**Miniature two-jaw air gripper**

**Who it is for**
- A firm that rents out small pick-and-place cells. Its units run hard, go back to the workshop between hires and leave again within days.
- It needs a very small pneumatic angle gripper: two jaws that swing apart to let go of light parts.

**What it must do**
- Swing the jaws 30° apart, counted together. They stand parallel when holding, and each can close at least 1.5° further so that worn fingers still clamp.
- Close with 5.4 N·cm at 6 bar, both jaws together.
- Hold an 18 g part by friction, 15 mm from the jaw pivots (friction 0.1, safety factor 2).
- Work from 2.5 to 8 bar, up to three cycles a second.
- Survive 18 N sideways in any direction at each jaw's outer finger screw, and 0.3 N·m about each jaw's pivot.

**Size and mass**
- Jaws parallel: within 24 × 12 × 60 mm, without fittings and sensors. Jaws open: within 32 mm wide.
- No more than 25 g.

**What it must fit**
- Tooling plates with two M3 screws, 13 mm apart.
- M3 air fittings.
- Existing fingers, each held by two M2 screws 5 mm apart.
- 4 mm round C-slot sensors, one for each end position.

**Surroundings and service**
- Dry indoor benches; filtered air.
- Some hirers make batteries: no copper alloys and no zinc plating.
- The workshop renews all seals with hand tools and a small press.

**Volume, cost and making**
- 3,000 a year, at a works cost of €70 or less.
- We have machining, presses and an assembly bench. Regular suppliers cover castings, plastic and metal mouldings, sheet work, rubber, heat treatment, grinding and coating.

# The design

**What the jaws ask of the air**

The closing torque sets the cylinder. If the jaws are driven 6 mm from their pivots, 54 N·mm asks for 54 / 6 = 9.0 N at the rod, after friction. I allow 29% for seals and pins, so the air must give about 12.7 N at 6 bar.

The worst outside load is 0.3 N·m on each jaw. That is 300 / 6 = 50 N per arm, or 100 N on a shared rod.

**One piston for two jaws**

| Layout | Sized for this brief | Result |
|---|---|---|
| One double-acting piston, one pin driving both jaws | 6 mm bore, 3 mm rod | Chosen: the jaws move together, with two sliding seals |
| A piston for each jaw | Two 4.2 mm bores with 2 mm rods | About 38% more sliding seal length, a poor trade at 2.5 bar; the jaws are not tied together |
| One piston with a return spring | Same bore | An opening spring takes force from a grip with almost none to spare; a closing spring must give 9 N, more than the 7.1 N that opens at 2.5 bar |

The pivots stand 12 mm apart, with the jaws' arms pointing inward to a pin on the centre line. Pushing the rod up opens the jaws, so gripping uses the smaller rod side. That side has π/4 × (6² − 2.96²) = 21.4 mm² and gives 12.8 N. After friction, 12.8 × 0.71 × 6 = 55 N·mm.

A 5 mm bore with this rod would leave 33 N·mm. An 8 mm bore gives twice the need, and its plug and circlip would take up nearly all of the 12 mm thickness limit.

The stroke is 1.7 mm for opening, atan(1.7 / 6) = 15.8° a jaw, and 0.2 mm beyond parallel for reserve, 1.9°. Opening by 1.6 mm would swing the jaws only 29.9° apart, less a few tenths for play at the pins. The extra 0.1 mm costs a slightly harder blow at 8 bar, 43 mJ instead of 41.

**A head that comes off**

The rod ends in a 5.5 mm fork, which cannot pass its own 3 mm guide. A one-piece body would need a separate fork, screwed on inside a narrow slit, and a rod seal gland cut from within. I split the body instead. The housing ends in a tongue 6.92 mm thick, and a head cap with a 7 mm gap drops over it. Two 2 mm cross pins hold the cap.

The cap is slit 2.2 mm wide for the 2.1 mm jaws. A bridge 2.5 mm thick joins its cheeks at the top. If both fingers are pushed across the thickness, one 1.5 mm lip may carry it all: 36 N × 18.9 mm over 20 × 1.5² / 6 mm³ is 91 MPa. Aluminium 6061-T6 takes that; it yields near 275 MPa.

**One jaw, used twice**

A handed pair would need two moulds at 3,000 shots each. I halve each inner arm to 0.95 mm, so two arms overlap in the 2.3 mm fork and one jaw serves both sides. At 6,000 a year and a €70 target, that settles metal injection moulding over milling each profile.

Each arm ends in an open slot, so the jaw slides in sideways onto the drive pin. The pivot is a greased, reamed hole on a hardened 2 mm pin. A bronze bush is ruled out by the battery hirers.

The weakest finger section is at the inner screw hole. With 18 N across the thickness, 90 N·mm over about 1.2 mm³ gives some 75 MPa, low for hardened 420 steel, which yields above 1,000 MPa.

**Stopping 1.9 mm of stroke**

At 8 bar the piston pushes with 22.6 N, up to 43 mJ over the full 1.9 mm before friction. So short a stroke leaves no travel for air cushions. Two identical polyurethane rings take the blows, one on the piston and one under the fork. Each stands 0.3 mm proud of a metal bead, which lands under overload and spares the ring.

A seated ring could seal off part of the rod side just when closing starts. A 0.4 mm deep pocket in the bore's roof lets air past it.

The rod seal's retainer is also the closing stop. If it floated, it would meet the buffer early and take grip, so its nose is pressed in.

**Seals for low pressure**

The two sliding O-rings are squeezed only 12%; the static one on the plug gets 20%. At 2.5 bar the rod side gives 5.35 N. I estimate break-away at 3.6 to 5.2 N, which is close. The 5.8 mm piston is carried by the rod, so only its seal touches the bore.

**Air and sensors in a 10 mm body**

Both M3 ports are on one narrow side, 9 mm apart, leaving front and back free of fittings. Each feeds the bore through a 0.6 mm drilling that throttles the stroke. No seal rubs over either drilling.

A ring magnet under the piston works the sensors through the aluminium. Their two slots are in the back, open at the base, where the cables leave. They line up with the mounting threads, so they must be blind; the mouths end 0.75 mm below the countersinks. The gripper itself has no wiring.

**Pieces and how they are made**

| Piece | Material | Process and what it asks |
|---|---|---|
| Housing | Aluminium 6063-T6 | Milled from extruded bar, anodised; slots drilled before the back is faced |
| Head cap | Aluminium 6061-T6 | Milled, slit with a disc cutter, reamed, anodised |
| Jaw (2) | Stainless steel 420 | Metal injection moulded; hole and slot finished, hardened, sides ground |
| Piston rod | Stainless steel 303 | Turned, forked, ground; needs a run-out groove |
| Piston | Aluminium 6061-T6 | Turned in one chucking, anodised |
| Seal retainer | Aluminium 6061-T6 | Milled from both sides |
| End plug | Aluminium 6061-T6 | Turned, anodised |
| Buffer (2) | Polyurethane rubber, 90 Shore A | Die-cut from strip |

Bought parts are four 2 × 10 dowels, a 2 × 5 drive pin, three nitrile O-rings of 1 mm cord, an epoxy-coated ring magnet and an 8 mm bore circlip.

**Putting it together, and back on the bench**

1. Lay in the rod seal and press in the retainer.
2. Fit drive pin and buffer to the rod, and pass it down through the seal.
3. Lower the cap and press in the cross pins.
4. Slide in each jaw and press in its pivot pin.
5. Fit magnet, seal and buffer to the piston. Screw it onto the rod from the base while the jaws are held shut.
6. Add the sealed plug and the circlip.

The piston and plug seals come out through the base with no pin disturbed. For the rod seal, the piston comes off first; then the pins are pressed out, and jaws, cap and rod are lifted away. The retainer is drawn with an M4 screw tapped into its hole, and replaced.

**Check against the brief**

- Opening 30°: to be tested; 2 × atan(1.7 / 6) = 31.6° nominal, less a few tenths for play at the pins. A buffer 0.1 mm too thick would bring it down to 29.9° nominal, so the opening must be measured.
- Reserve of 1.5°: to be tested; 1.9° a jaw nominal, but play at the pins and scatter in the buffer's thickness take from it. A buffer 0.1 mm too thick leaves atan(0.1 / 6) = 1.0°, a miss. Before release, buffers must be sorted by thickness or both strokes lengthened.
- Closing torque 5.4 N·cm: to be tested; 5.5 is calculated, and rests on the friction allowance.
- 18 g part: to be tested with the torque. 27.3 / 15 = 1.8 N a finger holds 18 g.
- 2.5 to 8 bar: to be tested. The low end is the risk; at 8 bar the wall round the widest pressurised bore sees about 2 MPa.
- Three cycles a second: to be tested. Heavy fingers need exhaust throttles at the valve. Life in hard hire isn't shown; seals, buffers and pivots need an endurance run.
- 18 N and 0.3 N·m: met by calculation. Screwed up to 0.08 N·m, the rod's M2 stem carries about 200 N; 100 N more makes 300 / 2.0 = 150 MPa, or 175 with the twist, where 303 yields near 240. Beside the drive slot, the hardened jaw arm sees 50 N × 1.0 mm over 0.34 mm³, about 150 MPa.
- Size: met, 20 × 10 × 51 mm of 24 × 12 × 60, and 28.8 mm wide open of 32.
- Mass 25 g: met, 22 g calculated.
- Mounting, fittings and fingers: met, with two M3 threads 13 mm apart, M3 ports, and two 2.2 mm holes 5 mm apart in each jaw, for M2 screws into threaded fingers or nuts.
- Sensors: they fit their 4.2 mm slots, but switching is to be tested. The open-position sensor has only about 1.2 mm of setting range.
- No copper alloys or zinc plating: met by the parts list.
- Seal renewal: possible with hand tools and a press, at the price of a new retainer each time the rod seal is changed. How many rebuilds the pressed holes stand is to be tested.
- Cost €70: not costed; quotes at 3,000 a year and a timed assembly must settle it. One jaw for both sides, one buffer for both stops and one dowel size for all four cap pins serve it.

One hazard stays open: the grip is lost if the air fails. The firm must be asked whether its cells need a pilot-operated check valve in the closing line.

Two trade-offs remain. The jaw windows are open to dust. Side play in the slit lets a jaw tip move roughly 0.15 mm each way.

design.py (build123d, millimetres) builds the pieces and their assembly, and ends with product, the parts list, where each made piece names the folder of its shop programs. Its other words: bodies: what moves as one, the first standing still; joins: how the copies of a body hold; joints: a tree, each at 0 in the pose drawn; flexible: thin and springy; stops: copies that meet at the end of a range; loops: pins that close a linkage; order: each copy with the way it comes from, and how far; show: about six seconds of the product at work; stands: false if it is held, hung or bolted down; mounted: what a wall, door or bench holds; along: threaded on before the wire is fixed; yearly: how many are made in a year; spec: the ratings, loads, sizes and flows of such a product; drives: what moves each axis; tools: tool points with their payload; tolerances: datums, sizes and fits that matter, by piece.

FILE: design.py
"""Pneumatic angle gripper, size 6, double-acting: one piston swings two jaws 30 degrees apart."""
import math

from build123d import *


# Outline; heights are from the base
WIDTH = 20
THICK = 10
SEAM_Z = 24.9
TOP_Z = 40.8
TIP_Z = 51
EDGE_BREAK = 0.1
LEAD_IN = 0.3  # on bores, forks and spigots
DRILL_POINT = 118

# Pins: hardened dowels, ISO 8734 m6
PIN_D = 2
PIN_LEAD = 0.35
PIN_LEAD_ANGLE = 15
PIN_END_R = 0.15
PIN_SINK_D = 2.6
PRESS_HOLE_D = PIN_D - 0.02  # reamed under size, so that the pin stays in
SLIP_HOLE_D = PIN_D + 0.01  # guides a pin without gripping it
DRIVE_PIN_L = 5
PIVOT_X, PIVOT_Z = 6, 33.8
CROSS_PIN_X, CROSS_PIN_Z = 7.7, 27.3

# Cylinder and travel; bore and rod guide have these sizes once they are anodised
BORE_D = 6
ROD_BORE_D = 3
ROD_PLAY = 0.04
ROD_D = ROD_BORE_D - ROD_PLAY
OPEN_STROKE = 1.7  # swings each jaw 15.8 degrees out: 15, and some for play at the pins
CLOSE_STROKE = 0.2  # clamping reserve, 2 degrees past parallel
OPEN_ANGLE = math.degrees(math.atan(OPEN_STROKE / PIVOT_X))
CLOSE_ANGLE = math.degrees(math.atan(CLOSE_STROKE / PIVOT_X))
WORK_BAR, MOST_BAR = 6, 8
CLOSE_SECONDS = 0.007
EFFICIENCY = 0.71  # of 12.8 N at 6 bar, the seals take about 3.3 N and the pins 0.4 N
OPEN_FORCE = WORK_BAR / 10 * math.pi / 4 * BORE_D**2  # 17.0 N: both jaws together open with 7.2 Ncm
CLOSE_FORCE = WORK_BAR / 10 * math.pi / 4 * (BORE_D**2 - ROD_D**2)  # 12.8 N: they close with 5.5 Ncm

# O-rings
CORD = 1
SLIDING_GLAND = 0.88  # piston and rod, squeezed 12 %: they break away below the least supply of 2.5 bar
STATIC_GLAND = 0.8  # end plug, squeezed 20 %
PISTON_RING_D, ROD_RING_D, PLUG_RING_D = 4.2, 2.8, 5
GROOVE_W = 1.5
RING_LEAD, RING_LEAD_ANGLE = 0.5, 30  # at every edge that an O-ring passes
RING_LEAD_R = RING_LEAD * math.tan(math.radians(RING_LEAD_ANGLE))

# Buffers of polyurethane, 90 Shore A: each is stretched over a bead onto a neck, one on the piston and one under the fork
BUFFER_D, BUFFER_HOLE_D, BUFFER_T = 5.2, 3.2, 1
NECK_D, NECK_L = 3.4, 0.5
BEAD_D, BEAD_L = 3.7, 0.2
BEAD_H = NECK_L + BEAD_L  # under an overload the bead lands, before the buffer is crushed

# Bore circlip DIN 472 8 x 0.8 and its groove
CLIP_BORE_D = 8
CLIP_GROOVE_D, CLIP_GROOVE_W = 8.4, 0.9
CLIP_T = 0.8
CLIP_LUG, CLIP_BACK, CLIP_GAP, CLIP_HOLE_D = 2.4, 1.1, 2.4, 1
CLIP_Z = 1

# End plug
PLUG_Z = CLIP_Z + CLIP_T
PLUG_FLANGE_D, PLUG_FLANGE_H = CLIP_BORE_D - 0.1, 0.9
PLUG_END_PLAY = 0.15  # room for the circlip to spring into its groove; the air then holds the plug down on it
PLUG_BORE_D = 6.8  # wider than the piston's seal, which passes the lower airway without touching it
PLUG_D = PLUG_BORE_D - 0.1
PLUG_H = 4
PLUG_GROOVE_D, PLUG_GROOVE_Z = PLUG_BORE_D - 2 * STATIC_GLAND, 1.6
PLUG_RECESS_D, PLUG_RECESS_H = 4, 0.7  # for the end of the piston's spigot, so that the magnet can never leave it

# Piston, with the magnet under its seal
PISTON_GAP = 0.4  # the piston never meets the plug, so the air reaches its whole face
PISTON_Z = PLUG_Z + PLUG_H - PLUG_RECESS_H + PISTON_GAP + CLOSE_STROKE
PISTON_D = BORE_D - 0.2  # carried by the rod, clear of the bore: only the seal touches it
PISTON_GROOVE_D, PISTON_GROOVE_Z = BORE_D - 2 * SLIDING_GLAND, 4.7
PISTON_DECK_Z = 7.7
PISTON_H = PISTON_DECK_Z + BEAD_H
MAGNET_D, MAGNET_HOLE_D, MAGNET_T, MAGNET_EDGE_R = 5.5, 3.7, 2, 0.1  # ordered to size: stock rings of 6 would rub in the bore
MAGNET_PLAY = 0.2  # its sizes vary by 0.1, and it is too brittle to be pressed or clamped
MAGNET_Z = PISTON_Z + PLUG_RECESS_H  # its middle travels from 7.2 to 9.1, well within the sensors' reach
SPIGOT_D, SPIGOT_L = MAGNET_HOLE_D - MAGNET_PLAY, PLUG_RECESS_H + MAGNET_T
DRIVER_SLOT_W, DRIVER_SLOT_DEPTH = 1, 0.7
STEM_D, STEM_PITCH, STEM_CORE_D = 2, 0.4, 1.6  # M2
PILOT_HOLE_D, PILOT_DEPTH = STEM_D + 0.02, 2  # centres the piston on the plain root of the rod's stem
PISTON_TAP_DEPTH, PISTON_DRILL_DEPTH = 5.6, 6.2

# Housing
CORNER_R = 1
MOUNT_X, MOUNT_Z = 6.5, 21.4
M3_D, M3_PITCH, M3_CORE_D, M3_SINK_D = 3, 0.5, 2.5, 3.3  # ISO metric M3: mounting threads and air ports
TONGUE_GAP, TONGUE_PLAY, TONGUE_H = 7, 0.08, 4.5  # stepped joint with the cap; the coats and the pressed retainer swell the tongue
TONGUE_T = TONGUE_GAP - TONGUE_PLAY
HOUSING_H = SEAM_Z + TONGUE_H
LEDGE_Z = SEAM_Z - 0.05  # the cross pins set the cap's height, just clear of these ledges
PLUG_SEAT_Z = PLUG_Z + PLUG_FLANGE_H + PLUG_END_PLAY
BORE_Z = 7  # the sealing bore begins above the lower airway
ROOF_Z = PISTON_Z + PISTON_DECK_Z + BUFFER_T + OPEN_STROKE  # ends the opening stroke
REAM_RUNOUT, BORE_DRILL_D = 0.5, 5.8  # the end of the bore stays as drilled
GUIDE_MOUTH_D = 3.2
BYPASS_D, BYPASS_X, BYPASS_DEPTH = 1.5, 2.1, 0.4  # pocket in the roof: closing air gets past the seated buffer to the whole rod side
PORT_Y, PORT_ZS = -1.6, (6, 15)  # the lower port opens, the upper one closes; no seal crosses either airway
PORT_TAP_DEPTH, PORT_DRILL_DEPTH = 4, 5
AIRWAY_D = 0.6  # throttles the stroke
C_SLOT_D, C_SLOT_MOUTH = 4.2, 3  # C-slot for 4 mm round cylinder sensors
C_SLOT_X, C_SLOT_Y, C_SLOT_L, C_SLOT_MOUTH_DEPTH = 6.5, 2.8, 17.5, 1.2  # ends under the mounting threads
C_SLOT_POINT = 140

# Head cap
CAP_H = TOP_Z - SEAM_Z
SHOULDER_R = 3.2
JAW_SLOT = 2.2
BRIDGE_X = 5.3
BRIDGE_T = 2.5
TONGUE_ROOM_H = TONGUE_H + 0.2
FORK_ROOM_D = 6
MARK_X, MARK_D, MARK_SINK_D, MARK_DEPTH = -4, 0.4, 0.5, 0.3

# Jaw, about its pivot
JAW_T = JAW_SLOT - 0.1
FINGER_X, FINGER_W = 1.9, 4
FINGER_L = TIP_Z - PIVOT_Z
FINGER_HOLE_D, FINGER_SINK_D = 2.2, 2.6  # ISO 273 fine clearance for M2 finger screws
FINGER_HOLE_END, FINGER_HOLE_PITCH = 2.5, 5
FINGER_HOLE_ZS = (FINGER_L - FINGER_HOLE_END, FINGER_L - FINGER_HOLE_END - FINGER_HOLE_PITCH)
JAW_EDGE = 0.15
PIVOT_HOLE_D = PIN_D + 0.03  # greased plain bearing
ARM_L, ARM_H, ARM_T, LAP_X = 7.2, 4.6, 0.95, 3.5  # halved arm that overlaps the other jaw's
HEEL_R, THROAT_R, ARM_TIP_R = 3, 1.5, 0.4
DRIVE_SLOT_W, SLOT_ROOT_X = PIN_D + 0.04, 5.8

# Piston rod, about its shoulder
ROD_Z = PISTON_Z + PISTON_H
STEM_L, STEM_THREAD_L = 5, 3.6
ROD_LEAD_R = LEAD_IN * math.tan(math.radians(RING_LEAD_ANGLE))  # eases the shoulder through the rod seal
ROD_PIN_Z = PIVOT_Z - ROD_Z
FORK_D, FORK_GAP, FORK_SINK_D = 5.5, 2.3, 2.2
FORK_FLATS = DRIVE_PIN_L  # one flat lies on the anvil, and the ram stops on the other with the pin flush
FORK_Z, FORK_FLOOR_Z, FORK_TOP_Z = ROD_PIN_Z - 4.5, ROD_PIN_Z - 3.5, ROD_PIN_Z + 2.2
RELIEF_D, RELIEF_W = 2.7, 0.7  # run-out for the grinding wheel
RELIEF_Z = FORK_Z - BEAD_H - RELIEF_W
CLOSE_BUFFER_Z = ROD_Z + FORK_Z - BUFFER_T
CLOSE_STOP_Z = CLOSE_BUFFER_Z - CLOSE_STROKE

# Rod seal and its retainer, both laid in from the top. The retainer is a saddle in the tongue's notch: its floor ends the
# closing stroke, so its nose is pressed in, or the air under the seal would lift it. The head cap stands over its two ears
NOTCH_W, RETAINER_PLAY = 9, 0.1
RETAINER_L, RETAINER_W, RETAINER_FLOOR = NOTCH_W - RETAINER_PLAY, 6.6, 1
NOTCH_Z = CLOSE_STOP_Z - RETAINER_FLOOR
RETAINER_H = SEAM_Z + TONGUE_ROOM_H - RETAINER_PLAY - NOTCH_Z
SEAL_SEAT_D, SEAL_SEAT_H = ROD_D + 2 * SLIDING_GLAND, 1.4
NOSE_SEAT_D, NOSE_SEAT_H, NOSE_PRESS = 5, 1.3, 0.04  # reamed, and wider than the seal's seat, which the nose never scores
SEAL_LEAD = (NOSE_SEAT_D - SEAL_SEAT_D) / 2 / math.tan(math.radians(RING_LEAD_ANGLE))
RETAINER_NOSE_D, RETAINER_NOSE_L, RETAINER_HOLE_D = NOSE_SEAT_D + NOSE_PRESS, 1.5, 3.2
SEAL_SEAT_Z = NOTCH_Z - RETAINER_NOSE_L - SEAL_SEAT_H  # the rod guide runs from the bore's roof up to here

ON_BASE = (Align.CENTER, Align.CENTER, Align.MIN)
FRONT = Plane.XZ.offset(THICK / 2)
BACK = Plane((0, THICK / 2, 0), x_dir=(-1, 0, 0), z_dir=(0, 1, 0))


def point_length(d, angle=DRILL_POINT):
    return d / 2 / math.tan(math.radians(angle / 2))


def pair(x, y):
    return [(-x, y), (x, y)]


def rim(part, z, d):
    """The round edge of diameter d at height z."""
    return [e for e in part.edges().filter_by(GeomType.CIRCLE) if abs(e.arc_center.Z - z) < 1e-6 and abs(2 * e.radius - d) < 1e-6]


def make_housing():
    with BuildPart() as housing:
        with BuildSketch():
            RectangleRounded(WIDTH, THICK, CORNER_R)
        extrude(amount=LEDGE_Z)
        chamfer(housing.edges().group_by(Axis.Z)[0], EDGE_BREAK)

        # tongue for the cap
        with BuildSketch(Plane.YZ) as tongue:
            with Locations((0, LEDGE_Z)):
                Rectangle(TONGUE_T, HOUSING_H - LEDGE_Z, align=(Align.CENTER, Align.MIN))
            chamfer(tongue.vertices().group_by(Axis.Y)[-1], LEAD_IN)
        extrude(amount=WIDTH / 2, both=True)

        # notch for the seal retainer, with a flared mouth
        with BuildSketch(Plane.XZ):
            Polygon(
                (0, NOTCH_Z), (NOTCH_W / 2, NOTCH_Z), (NOTCH_W / 2, HOUSING_H - LEAD_IN), (NOTCH_W / 2 + LEAD_IN, HOUSING_H), (0, HOUSING_H),
                align=None)
            mirror(about=Plane.YZ)
        extrude(amount=THICK / 2, both=True, mode=Mode.SUBTRACT)

        # circlip groove, plug seat, cylinder bore, rod guide, and the seats of seal and retainer, all on one axis
        with BuildSketch(Plane.XZ):
            Polygon(
                (0, 0), (CLIP_BORE_D / 2 + LEAD_IN, 0), (CLIP_BORE_D / 2, LEAD_IN),
                (CLIP_BORE_D / 2, CLIP_Z), (CLIP_GROOVE_D / 2, CLIP_Z),
                (CLIP_GROOVE_D / 2, CLIP_Z + CLIP_GROOVE_W), (CLIP_BORE_D / 2, CLIP_Z + CLIP_GROOVE_W), (CLIP_BORE_D / 2, PLUG_SEAT_Z),
                (PLUG_BORE_D / 2 + RING_LEAD_R, PLUG_SEAT_Z), (PLUG_BORE_D / 2, PLUG_SEAT_Z + RING_LEAD), (PLUG_BORE_D / 2, BORE_Z),
                (BORE_D / 2 + RING_LEAD_R, BORE_Z), (BORE_D / 2, BORE_Z + RING_LEAD),
                (BORE_D / 2, ROOF_Z - REAM_RUNOUT), (BORE_DRILL_D / 2, ROOF_Z - REAM_RUNOUT), (BORE_DRILL_D / 2, ROOF_Z),
                (GUIDE_MOUTH_D / 2, ROOF_Z), (ROD_BORE_D / 2, ROOF_Z + point_length(GUIDE_MOUTH_D - ROD_BORE_D)),
                (ROD_BORE_D / 2, SEAL_SEAT_Z - LEAD_IN), (ROD_BORE_D / 2 + LEAD_IN, SEAL_SEAT_Z),
                (SEAL_SEAT_D / 2, SEAL_SEAT_Z), (SEAL_SEAT_D / 2, NOTCH_Z - NOSE_SEAT_H - SEAL_LEAD), (NOSE_SEAT_D / 2, NOTCH_Z - NOSE_SEAT_H),
                (NOSE_SEAT_D / 2, NOTCH_Z - RING_LEAD + SEAL_LEAD), (SEAL_SEAT_D / 2 + RING_LEAD_R, NOTCH_Z), (0, NOTCH_Z),
                align=None)
        revolve(axis=Axis.Z, mode=Mode.SUBTRACT)

        # air bypass across the opening buffer's seat
        with Locations((BYPASS_X, 0, ROOF_Z)):
            Cylinder(BYPASS_D / 2, BYPASS_DEPTH, align=ON_BASE, mode=Mode.SUBTRACT)

        # mounting threads and cross pin holes, countersunk from both faces; the pins are tight only in the cap
        for face in (FRONT, BACK):
            with Locations(face), Locations(*pair(MOUNT_X, MOUNT_Z)):
                CounterSinkHole(M3_D / 2, M3_SINK_D / 2, THICK, 90)
            with Locations(face.offset((TONGUE_T - THICK) / 2)), Locations(*pair(CROSS_PIN_X, CROSS_PIN_Z)):
                CounterSinkHole(SLIP_HOLE_D / 2, PIN_SINK_D / 2, TONGUE_T, 90)

        # air ports, each with a fine drilling into its end of the bore
        side = WIDTH / 2
        for z in PORT_ZS:
            with BuildSketch(Plane((0, PORT_Y, z))):
                Polygon(
                    (0, 0), (side, 0), (side, M3_SINK_D / 2), (side - (M3_SINK_D - M3_D) / 2, M3_D / 2),
                    (side - PORT_TAP_DEPTH, M3_D / 2), (side - PORT_TAP_DEPTH, M3_CORE_D / 2), (side - PORT_DRILL_DEPTH, M3_CORE_D / 2),
                    (side - PORT_DRILL_DEPTH - point_length(M3_CORE_D - AIRWAY_D), AIRWAY_D / 2), (0, AIRWAY_D / 2),
                    align=None)
            revolve(axis=Axis((0, PORT_Y, z), (1, 0, 0)), mode=Mode.SUBTRACT)

        # sensor slots in the back, open at the base
        with Locations(*pair(C_SLOT_X, C_SLOT_Y)):
            Cylinder(C_SLOT_D / 2, C_SLOT_L, align=ON_BASE, mode=Mode.SUBTRACT)
            with Locations((0, 0, C_SLOT_L)):
                Cone(C_SLOT_D / 2, 0, point_length(C_SLOT_D, C_SLOT_POINT), align=ON_BASE, mode=Mode.SUBTRACT)
        with BuildSketch(BACK):
            with Locations(*pair(C_SLOT_X, 0)):
                SlotCenterToCenter(2 * C_SLOT_L, C_SLOT_MOUTH, rotation=90)
        extrude(amount=-C_SLOT_MOUTH_DEPTH, mode=Mode.SUBTRACT)
    return housing.part


def make_head_cap():
    with BuildPart() as cap:
        with BuildSketch(Plane.XZ) as outline:
            Rectangle(WIDTH, CAP_H, align=(Align.CENTER, Align.MIN))
            fillet(outline.vertices().group_by(Axis.Y)[-1], SHOULDER_R)
        extrude(amount=THICK / 2, both=True)
        chamfer(cap.edges().group_by(Axis.Y)[0] + cap.edges().group_by(Axis.Y)[-1], EDGE_BREAK)

        # room for the tongue and for the rod's fork
        Box(WIDTH, TONGUE_GAP, TONGUE_ROOM_H, align=ON_BASE, mode=Mode.SUBTRACT)
        Cylinder(FORK_ROOM_D / 2, CAP_H - BRIDGE_T, align=ON_BASE, mode=Mode.SUBTRACT)
        with Locations((0, 0, TONGUE_ROOM_H)):
            Cone(FORK_ROOM_D / 2 + LEAD_IN, FORK_ROOM_D / 2, LEAD_IN, align=ON_BASE, mode=Mode.SUBTRACT)

        # jaw slot: only the bridge joins the two cheeks
        with BuildSketch(Plane.XZ):
            Rectangle(WIDTH, CAP_H, align=(Align.CENTER, Align.MIN))
            with Locations((0, CAP_H)):
                Rectangle(2 * BRIDGE_X, BRIDGE_T, align=(Align.CENTER, Align.MAX), mode=Mode.SUBTRACT)
        extrude(amount=JAW_SLOT / 2, both=True, mode=Mode.SUBTRACT)

        # pivot pins in the cheeks, cross pins in the lips
        for face in (FRONT, BACK):
            with Locations(face), Locations(*pair(PIVOT_X, PIVOT_Z - SEAM_Z), *pair(CROSS_PIN_X, CROSS_PIN_Z - SEAM_Z)):
                CounterSinkHole(PRESS_HOLE_D / 2, PIN_SINK_D / 2, THICK / 2, 90)

        # small round recess with a bevelled rim, in the front cheek
        with Locations(FRONT), Locations((MARK_X, PIVOT_Z - SEAM_Z)):
            CounterSinkHole(MARK_D / 2, MARK_SINK_D / 2, MARK_DEPTH, 90)
    return cap.part


def make_jaw(stock=0, pivot_hole_d=PIVOT_HOLE_D):
    """Bell crank with the finger up and the arm toward -x. stock: what the moulding leaves for grinding the sides and milling the drive slot."""
    inner, outer, half = FINGER_X - FINGER_W / 2, FINGER_X + FINGER_W / 2, JAW_T / 2 + stock
    with BuildPart() as jaw:
        with BuildSketch(Plane.XZ) as outline:
            Polygon((-ARM_L, -ARM_H / 2), (outer, -ARM_H / 2), (outer, FINGER_L), (inner, FINGER_L), (inner, ARM_H / 2), (-ARM_L, ARM_H / 2), align=None)
            fillet(outline.vertices().sort_by_distance((outer, -ARM_H / 2, 0))[0], HEEL_R)
            fillet(outline.vertices().sort_by_distance((inner, ARM_H / 2, 0))[0], THROAT_R)
            fillet(outline.vertices().group_by(Axis.X)[0], ARM_TIP_R)
            chamfer(outline.vertices().group_by(Axis.Y)[-1], JAW_EDGE)
        extrude(amount=half, both=True)
        chamfer(jaw.edges().group_by(Axis.Y)[0] + jaw.edges().group_by(Axis.Y)[-1], JAW_EDGE + stock)

        # half lap
        with Locations((-LAP_X, JAW_T / 2 - ARM_T, 0)):
            Box(ARM_L, JAW_T, 2 * ARM_H, align=(Align.MAX, Align.MAX, Align.CENTER), mode=Mode.SUBTRACT)

        # open slot for the drive pin, with a flared mouth and a round root
        with BuildSketch(Plane.XZ):
            with Locations((-ARM_L, 0)):
                SlotCenterToCenter(2 * (ARM_L - SLOT_ROOT_X), DRIVE_SLOT_W - 2 * stock)
                RegularPolygon(DRIVE_SLOT_W / 2 + LEAD_IN, 4)
        extrude(amount=half, both=True, mode=Mode.SUBTRACT)

        # pivot and finger holes, countersunk from both sides
        for face in (Plane.XZ.offset(half), Plane.XZ.offset(-half).reverse()):
            with Locations(face):
                CounterSinkHole(pivot_hole_d / 2, PIVOT_HOLE_D / 2 + JAW_EDGE + stock, 2 * half, 90)
            for z in FINGER_HOLE_ZS:
                with Locations(face.shift_origin((FINGER_X, face.origin.Y, z))):
                    CounterSinkHole(FINGER_HOLE_D / 2, FINGER_SINK_D / 2 + stock, 2 * half, 90)
    return jaw.part


def make_piston_rod():
    fork_end = math.sqrt(FORK_D**2 - FORK_GAP**2) / 2
    with BuildPart() as rod:
        # stem, shank, relief, bead and neck for the closing buffer, and head
        with BuildSketch(Plane.XZ):
            Polygon(
                (0, -STEM_L), (STEM_D / 2, -STEM_L), (STEM_D / 2, 0), (ROD_D / 2 - ROD_LEAD_R, 0), (ROD_D / 2, LEAD_IN),
                (ROD_D / 2, RELIEF_Z), (RELIEF_D / 2, RELIEF_Z), (RELIEF_D / 2, FORK_Z - BEAD_H),
                (BEAD_D / 2, FORK_Z - BEAD_H), (BEAD_D / 2, FORK_Z - NECK_L), (NECK_D / 2, FORK_Z - NECK_L), (NECK_D / 2, FORK_Z),
                (FORK_D / 2, FORK_Z), (FORK_D / 2, FORK_TOP_Z), (0, FORK_TOP_Z),
                align=None)
        revolve(axis=Axis.Z)
        chamfer(rim(rod, -STEM_L, STEM_D) + rim(rod, FORK_TOP_Z, FORK_D), LEAD_IN)

        # fork, flared at both ends for the jaws' arms
        with BuildSketch(Plane.XY.offset(FORK_FLOOR_Z)):
            Rectangle(FORK_D, FORK_GAP)
            with Locations(*pair(fork_end + FORK_GAP / 2 - LEAD_IN, 0)):
                RegularPolygon(FORK_GAP, 4)
        extrude(amount=FORK_TOP_Z - FORK_FLOOR_Z, mode=Mode.SUBTRACT)

        # flats
        with BuildSketch(Plane.XY.offset(FORK_Z)):
            Circle(FORK_D)
            Rectangle(2 * FORK_D, FORK_FLATS, mode=Mode.SUBTRACT)
        extrude(amount=FORK_TOP_Z - FORK_Z, mode=Mode.SUBTRACT)

        # the drive pin slips through the front prong and is tight only in the rear one, so that pressing it bends neither
        with Locations(Plane.XZ.offset(FORK_FLATS / 2)), Locations((0, ROD_PIN_Z)):
            Hole(PRESS_HOLE_D / 2, FORK_FLATS)
            CounterSinkHole(SLIP_HOLE_D / 2, FORK_SINK_D / 2, FORK_FLATS / 2, 90)
    return rod.part


def make_piston():
    floor = PISTON_H - PISTON_DRILL_DEPTH
    with BuildPart() as piston:
        # spigot for the magnet, seal groove, neck and bead for the opening buffer, then pilot hole and blind thread for the rod
        with BuildSketch(Plane.XZ):
            Polygon(
                (0, 0), (SPIGOT_D / 2, 0), (SPIGOT_D / 2, SPIGOT_L), (PISTON_D / 2, SPIGOT_L),
                (PISTON_D / 2, PISTON_GROOVE_Z), (PISTON_GROOVE_D / 2, PISTON_GROOVE_Z),
                (PISTON_GROOVE_D / 2, PISTON_GROOVE_Z + GROOVE_W), (PISTON_D / 2, PISTON_GROOVE_Z + GROOVE_W), (PISTON_D / 2, PISTON_DECK_Z),
                (NECK_D / 2, PISTON_DECK_Z), (NECK_D / 2, PISTON_DECK_Z + NECK_L), (BEAD_D / 2, PISTON_DECK_Z + NECK_L), (BEAD_D / 2, PISTON_H),
                (PILOT_HOLE_D / 2, PISTON_H), (PILOT_HOLE_D / 2, PISTON_H - PILOT_DEPTH),
                (STEM_D / 2, PISTON_H - PILOT_DEPTH), (STEM_D / 2, PISTON_H - PISTON_TAP_DEPTH),
                (STEM_CORE_D / 2, PISTON_H - PISTON_TAP_DEPTH), (STEM_CORE_D / 2, floor), (0, floor - point_length(STEM_CORE_D)),
                align=None)
        revolve(axis=Axis.Z)
        chamfer(rim(piston, PISTON_DECK_Z, PISTON_D) + rim(piston, 0, SPIGOT_D), LEAD_IN)
        chamfer(rim(piston, PISTON_H, PILOT_HOLE_D), EDGE_BREAK)

        # screwdriver slot
        Box(PISTON_D, DRIVER_SLOT_W, DRIVER_SLOT_DEPTH, align=ON_BASE, mode=Mode.SUBTRACT)
    return piston.part


def make_seal_retainer():
    """About the face that lies on the floor of the notch."""
    with BuildPart() as retainer:
        Box(RETAINER_L, RETAINER_W, RETAINER_H, align=ON_BASE)

        # room for the fork and its buffer, between the ears
        with Locations((0, 0, RETAINER_FLOOR)):
            Box(FORK_ROOM_D, RETAINER_W, RETAINER_H, align=ON_BASE, mode=Mode.SUBTRACT)

        # nose that closes the seal's gland, and clearance for the rod
        with Locations((0, 0, -RETAINER_NOSE_L)):
            Cylinder(RETAINER_NOSE_D / 2, RETAINER_NOSE_L, align=ON_BASE)
        Hole(RETAINER_HOLE_D / 2)
        chamfer(rim(retainer, -RETAINER_NOSE_L, RETAINER_NOSE_D), LEAD_IN)
        chamfer(rim(retainer, -RETAINER_NOSE_L, RETAINER_HOLE_D) + rim(retainer, RETAINER_FLOOR, RETAINER_HOLE_D), EDGE_BREAK)
    return retainer.part


def make_end_plug():
    with BuildPart() as plug:
        with BuildSketch(Plane.XZ):
            Polygon(
                (0, 0), (PLUG_FLANGE_D / 2, 0), (PLUG_FLANGE_D / 2, PLUG_FLANGE_H), (PLUG_D / 2, PLUG_FLANGE_H),
                (PLUG_D / 2, PLUG_GROOVE_Z), (PLUG_GROOVE_D / 2, PLUG_GROOVE_Z),
                (PLUG_GROOVE_D / 2, PLUG_GROOVE_Z + GROOVE_W), (PLUG_D / 2, PLUG_GROOVE_Z + GROOVE_W),
                (PLUG_D / 2, PLUG_H), (0, PLUG_H),
                align=None)
        revolve(axis=Axis.Z)
        chamfer(rim(plug, PLUG_H, PLUG_D), LEAD_IN)
        chamfer(rim(plug, PLUG_FLANGE_H, PLUG_FLANGE_D), EDGE_BREAK)
        with Locations((0, 0, PLUG_H)):
            Hole(PLUG_RECESS_D / 2, PLUG_RECESS_H)
    return plug.part


def make_buffer():
    with BuildPart() as buffer:
        Cylinder(BUFFER_D / 2, BUFFER_T, align=ON_BASE)
        Hole(BUFFER_HOLE_D / 2)
    return buffer.part


def make_dowel_pin(length=THICK):
    with BuildPart() as pin:
        with Locations((0, 0, PIN_LEAD)):
            Cylinder(PIN_D / 2, length - PIN_LEAD, align=ON_BASE)
        fillet(pin.edges().sort_by(Axis.Z)[-1], PIN_END_R)
        Cone(PIN_D / 2 - PIN_LEAD * math.tan(math.radians(PIN_LEAD_ANGLE)), PIN_D / 2, PIN_LEAD, align=ON_BASE)
    return pin.part


def make_drive_pin():
    return make_dowel_pin(DRIVE_PIN_L)


def make_o_ring(bore):
    with BuildPart() as ring:
        Torus((bore + CORD) / 2, CORD / 2)
    return ring.part


def make_ring_magnet():
    with BuildPart() as magnet:
        Cylinder(MAGNET_D / 2, MAGNET_T, align=ON_BASE)
        Hole(MAGNET_HOLE_D / 2)
        fillet(magnet.edges().filter_by(GeomType.CIRCLE), MAGNET_EDGE_R)
    return magnet.part


def make_circlip():
    outer = CLIP_GROOVE_D / 2
    reach, across = outer - CLIP_LUG + CLIP_HOLE_D, CLIP_GAP / 2 + CLIP_HOLE_D
    turn = math.asin(across / reach)
    with BuildPart() as ring:
        with BuildSketch() as flat:
            Circle(outer + CLIP_BACK)
            with Locations((0, -0.2 * CLIP_BACK)):
                Circle(outer - 0.8 * CLIP_BACK, mode=Mode.SUBTRACT)  # the ring thins toward its lugs
            with Locations(Rot(0, 0, math.degrees(turn))), Locations((-CLIP_GAP / 4, -outer)):
                Rectangle(2 * CLIP_HOLE_D + CLIP_GAP / 2, 2 * CLIP_LUG)
            mirror(about=Plane.YZ)
            Circle(outer, mode=Mode.INTERSECT)
            Rectangle(CLIP_GAP, 2 * outer, align=(Align.CENTER, Align.MAX), mode=Mode.SUBTRACT)
            fillet(flat.vertices(), 0.2 * CLIP_BACK)
            with Locations(*pair(across, -reach * math.cos(turn))):
                Circle(CLIP_HOLE_D / 2, mode=Mode.SUBTRACT)  # for the pliers
        extrude(amount=CLIP_T)
    return ring.part


if __name__ == "__main__":
    jaw, pin, buffer = make_jaw(), make_dowel_pin(), make_buffer()
    assembly = Compound(children=[
        Location((0, 0, 0)) * make_housing(),  # Housing-1
        Location((0, 0, SEAM_Z)) * make_head_cap(),  # Head cap-1
        Location((PIVOT_X, 0, PIVOT_Z)) * jaw,  # Jaw-1
        Location((-PIVOT_X, 0, PIVOT_Z), (0, 0, 180)) * jaw,  # Jaw-2
        *[Location((x, THICK / 2, PIVOT_Z), (90, 0, 0)) * pin for x in (PIVOT_X, -PIVOT_X)],  # Pivot pin
        *[Location((x, THICK / 2, CROSS_PIN_Z), (90, 0, 0)) * pin for x in (CROSS_PIN_X, -CROSS_PIN_X)],  # Cross pin
        Location((0, 0, ROD_Z)) * make_piston_rod(),  # Piston rod-1
        Location((0, DRIVE_PIN_L / 2, PIVOT_Z), (90, 0, 0)) * make_drive_pin(),  # Drive pin-1
        Location((0, 0, NOTCH_Z)) * make_seal_retainer(),  # Seal retainer-1
        Location((0, 0, SEAL_SEAT_Z + SEAL_SEAT_H / 2)) * make_o_ring(ROD_RING_D),  # Rod seal-1
        Location((0, 0, PISTON_Z + PISTON_DECK_Z)) * buffer,  # Buffer-1
        Location((0, 0, MAGNET_Z)) * make_ring_magnet(),  # Ring magnet-1
        Location((0, 0, PISTON_Z)) * make_piston(),  # Piston-1
        Location((0, 0, PISTON_Z + PISTON_GROOVE_Z + GROOVE_W / 2)) * make_o_ring(PISTON_RING_D),  # Piston seal-1
        Location((0, 0, CLOSE_BUFFER_Z)) * buffer,  # Buffer-2
        Location((0, 0, PLUG_Z)) * make_end_plug(),  # End plug-1
        Location((0, 0, PLUG_Z + PLUG_GROOVE_Z + GROOVE_W / 2)) * make_o_ring(PLUG_RING_D),  # Plug seal-1
        Location((0, 0, CLIP_Z)) * make_circlip(),  # Circlip-1
    ])

UP, DOWN, FROM_FRONT = [0, 0, 1], [0, 0, -1], [0, -1, 0]
DOWEL = {"material": "hardened steel, 60 HRC", "finish": "#c0c0c0 ground steel"}
NITRILE = {"material": "rubber NBR", "finish": "black rubber"}
GRIP_Z = TIP_Z - FINGER_HOLE_END
M3_THREADS = [([x, -THICK / 2, z], [x, THICK / 2, z]) for x, z in pair(MOUNT_X, MOUNT_Z)]
M3_THREADS += [([WIDTH / 2, PORT_Y, z], [WIDTH / 2 - PORT_TAP_DEPTH, PORT_Y, z]) for z in PORT_ZS]

product = {
    "name": "Pneumatic angle gripper, size 6",
    "yearly": 3000,
    "pieces": {
        "Housing": {"folder": "housing", "material": "aluminium 6063-T6", "finish": "#e4e4e4 anodised aluminium",
                    "threads": [{"male": False, "d": M3_D, "pitch": M3_PITCH, "from": start, "to": end} for start, end in M3_THREADS]},
        "Head cap": {"folder": "head_cap", "material": "aluminium 6061-T6", "finish": "#c4c6c5 matt anodised aluminium"},
        "Jaw": {"folder": "jaw", "material": "stainless steel 420", "finish": "#d6d7d7 satin stainless steel"},
        "Piston rod": {"folder": "piston_rod", "material": "stainless steel 303", "finish": "stainless steel",
                       "threads": [{"male": True, "d": STEM_D, "pitch": STEM_PITCH, "from": [0, 0, -STEM_L], "to": [0, 0, STEM_THREAD_L - STEM_L]}]},
        "Piston": {"folder": "piston", "material": "aluminium 6061-T6", "finish": "clear anodised aluminium",
                   "threads": [{"male": False, "d": STEM_D, "pitch": STEM_PITCH, "from": [0, 0, PISTON_H - PILOT_DEPTH], "to": [0, 0, PISTON_H - PISTON_TAP_DEPTH]}]},
        "Seal retainer": {"folder": "seal_retainer", "material": "aluminium 6061-T6", "finish": "aluminium"},
        "End plug": {"folder": "end_plug", "material": "aluminium 6061-T6", "finish": "clear anodised aluminium"},
        "Buffer": {"folder": "buffer", "material": "rubber", "finish": "black rubber"},  # polyurethane rubber, 90 Shore A
        "Pivot pin": {"bought": "hardened dowel pin 2 m6 x 10, steel, ISO 8734", "grams": 0.25, **DOWEL},
        "Cross pin": {"bought": "hardened dowel pin 2 m6 x 10, steel, ISO 8734", "grams": 0.25, **DOWEL},
        "Drive pin": {"bought": "hardened dowel pin 2 m6 x 5, steel, ISO 8734", "grams": 0.12, **DOWEL},
        "Rod seal": {"bought": f"ORING {ROD_RING_D}x{CORD}", **NITRILE},
        "Piston seal": {"bought": f"ORING {PISTON_RING_D}x{CORD}", **NITRILE},
        "Plug seal": {"bought": f"ORING {PLUG_RING_D}x{CORD}", **NITRILE},
        "Ring magnet": {"bought": f"ring magnet {MAGNET_D} x {MAGNET_HOLE_D} x {MAGNET_T}, magnetised along, neodymium, epoxy coated", "material": "neodymium magnet", "finish": "dark grey paint", "grams": 0.2},
        "Circlip": {"bought": "bore circlip DIN 472 8 x 0.8, groove 8.4 x 0.9", "material": "spring steel", "finish": "blackened spring steel", "grams": 0.14, "flexible": True},
    },
    "bodies": {
        "frame": ["Housing-1", "Head cap-1"],
        "piston": ["Piston rod-1", "Drive pin-1", "Piston-1", "Piston seal-1", "Ring magnet-1", "Buffer-1", "Buffer-2"],
        "right jaw": ["Jaw-1"],
        "left jaw": ["Jaw-2"],
    },
    "joins": [
        ["Pivot pin-1", "Head cap-1", "press"], ["Pivot pin-2", "Head cap-1", "press"],
        ["Cross pin-1", "Head cap-1", "press"], ["Cross pin-2", "Head cap-1", "press"],
        ["Drive pin-1", "Piston rod-1", "press"],
        ["Seal retainer-1", "Housing-1", "press"],
        ["Piston-1", "Piston rod-1", "glue"],  # screwed on with thread locker
        ["Ring magnet-1", "Piston-1", "glue"],
        ["Buffer-1", "Piston-1", "press"], ["Buffer-2", "Piston rod-1", "press"],  # stretched onto their necks
    ],
    "joints": [
        {"name": "stroke", "type": "slide", "on": "frame", "moves": "piston", "at": [0, 0, ROOF_Z], "axis": UP, "range": [-CLOSE_STROKE, OPEN_STROKE]},
        {"name": "right swing", "type": "hinge", "on": "frame", "moves": "right jaw", "at": [PIVOT_X, 0, PIVOT_Z], "axis": [0, 1, 0], "range": [-CLOSE_ANGLE, OPEN_ANGLE]},
        {"name": "left swing", "type": "hinge", "on": "frame", "moves": "left jaw", "at": [-PIVOT_X, 0, PIVOT_Z], "axis": [0, -1, 0], "range": [-CLOSE_ANGLE, OPEN_ANGLE]},
    ],
    "loops": [
        {"between": [jaw_body, "piston"], "type": "slot", "at": [0, 0, PIVOT_Z], "axis": [0, 1, 0], "along": [1, 0, 0]}
        for jaw_body in ("right jaw", "left jaw")
    ],
    "stops": [
        {"joint": "stroke", "at": OPEN_STROKE, "between": ["Buffer-1", "Housing-1"]},
        {"joint": "stroke", "at": -CLOSE_STROKE, "between": ["Buffer-2", "Seal retainer-1"]},
    ],
    # Supply: air at 2.5 to 8 bar from an outside 5/2 valve, to the two M3 ports. There is no electric rail, board or cable:
    # 24 V sensors for the C-slots are the user's, and read the ring magnet through the wall. One that senses 6 mm behind its tip
    # is on for open jaws only with the tip 16.3 to 17.5 mm up its slot, and for gripping jaws only with the tip at 10.5 to 12.2.
    # Rated is the rod side at 6 bar, peak the full piston at 8 bar, both after friction; the speed is that of closing.
    "drives": [{"joint": "stroke", "by": ["Housing-1", "Piston-1"], "speed": round((OPEN_STROKE + CLOSE_STROKE) / CLOSE_SECONDS), "brake": False,
                "rated": round(EFFICIENCY * CLOSE_FORCE, 1), "peak": round(EFFICIENCY * OPEN_FORCE * MOST_BAR / WORK_BAR, 1)}],
    # The payload hangs by friction between the user's two fingers; here it is put on one jaw
    "tools": [{"on": "Jaw-1", "at": [PIVOT_X + FINGER_X - FINGER_W / 2, 0, GRIP_Z], "payload_kg": 0.018}],
    "order": [
        {"put": ["Housing-1"]},
        {"put": ["Rod seal-1"], "from": UP, "travel": 7},
        {"put": ["Seal retainer-1"], "from": UP, "travel": 6},  # pressed by its floor, until it lies in the notch
        {"group": "rod", "steps": [
            {"put": ["Piston rod-1"]},
            {"put": ["Drive pin-1"], "from": FROM_FRONT, "travel": 7},  # the rear flat lies on the anvil
            {"put": ["Buffer-2"], "from": DOWN, "travel": 22}]},
        {"put": ["@rod"], "from": UP, "travel": 23},  # greased
        {"put": ["Head cap-1"], "from": UP, "travel": 14},
        {"put": ["Cross pin-1", "Cross pin-2"], "from": FROM_FRONT, "travel": 12},
        {"put": ["Jaw-1"], "from": [1, 0, 0], "travel": 13},
        {"put": ["Pivot pin-1"], "from": FROM_FRONT, "travel": 12},  # pressed flush, with a feeler beside the jaw to keep its side play
        {"put": ["Jaw-2"], "from": [-1, 0, 0], "travel": 13},
        {"put": ["Pivot pin-2"], "from": FROM_FRONT, "travel": 12},
        {"group": "piston", "steps": [  # built on the bench; seal and buffer go on over a fitting cone
            {"put": ["Piston-1"]},
            {"put": ["Ring magnet-1"], "from": DOWN, "travel": 4},
            {"put": ["Piston seal-1"], "from": UP, "travel": 5},
            {"put": ["Buffer-1"], "from": UP, "travel": 3}]},
        {"put": ["@piston"], "from": DOWN, "travel": 16},  # screwed on to 0.08 N m by its slot; the jaws are held shut, and keep the rod from turning
        {"group": "plug", "steps": [
            {"put": ["End plug-1"]},
            {"put": ["Plug seal-1"], "from": UP, "travel": 4}]},
        {"put": ["@plug"], "from": DOWN, "travel": 9},
        {"put": ["Circlip-1"], "from": DOWN, "travel": 4},
    ],
    "show": [
        {"move": {"stroke": OPEN_STROKE}, "seconds": 1.2},
        {"move": {"stroke": -CLOSE_STROKE}, "seconds": 1.2},
        {"move": {"stroke": OPEN_STROKE}, "seconds": 0.6},
        {"move": {"stroke": -CLOSE_STROKE}, "seconds": 0.6},
        {"move": {"stroke": OPEN_STROKE}, "seconds": 1.2},
        {"move": {"stroke": 0}, "seconds": 1.2},
    ],
    "tolerances": {"Seal retainer": {"features": [{"at": [RETAINER_NOSE_D / 2, 0, -NOSE_SEAT_H / 2], "size": "h8"}]}},
    "stands": False,
    "mounted": ["Housing-1"],
    "spec": {
        "size": [WIDTH, THICK, TIP_Z],
        "grams": 22,
        "mates": [["Housing-1", "M3"], ["Housing-1", f"holes {2 * MOUNT_X:g}"]],
        # The two jaws share 5.4 Ncm of closing torque at 6 bar; here one jaw takes it all
        "work": [{"drive": "stroke", "by": "fluid", "out": "right swing", "travel": 15, "newtons": 54, "rated": round(CLOSE_FORCE, 1)}],
        "loads": [
            {"on": "Jaw-1", "newtons": 18, "way": [1, 0, 0], "at": [PIVOT_X + FINGER_X, 0, GRIP_Z]},
            {"on": "Jaw-2", "newtons": 18, "way": [0, 1, 0], "at": [-PIVOT_X - FINGER_X, 0, GRIP_Z]},
            {"joint": "right swing", "newton_metres": 0.3},
            {"in": "Housing-1", "bar": MOST_BAR},
        ],
        "flows": [
            {"of": "air", "bar": MOST_BAR, "in": [WIDTH / 2 - 1, PORT_Y, PORT_ZS[0]], "out": [0, 0, PISTON_Z + DRIVER_SLOT_DEPTH / 2]},
            {"of": "air", "bar": MOST_BAR, "in": [WIDTH / 2 - 1, PORT_Y, PORT_ZS[1]], "out": [-BUFFER_D / 2, 0, ROOF_Z - OPEN_STROKE / 2]},
        ],
    },
}
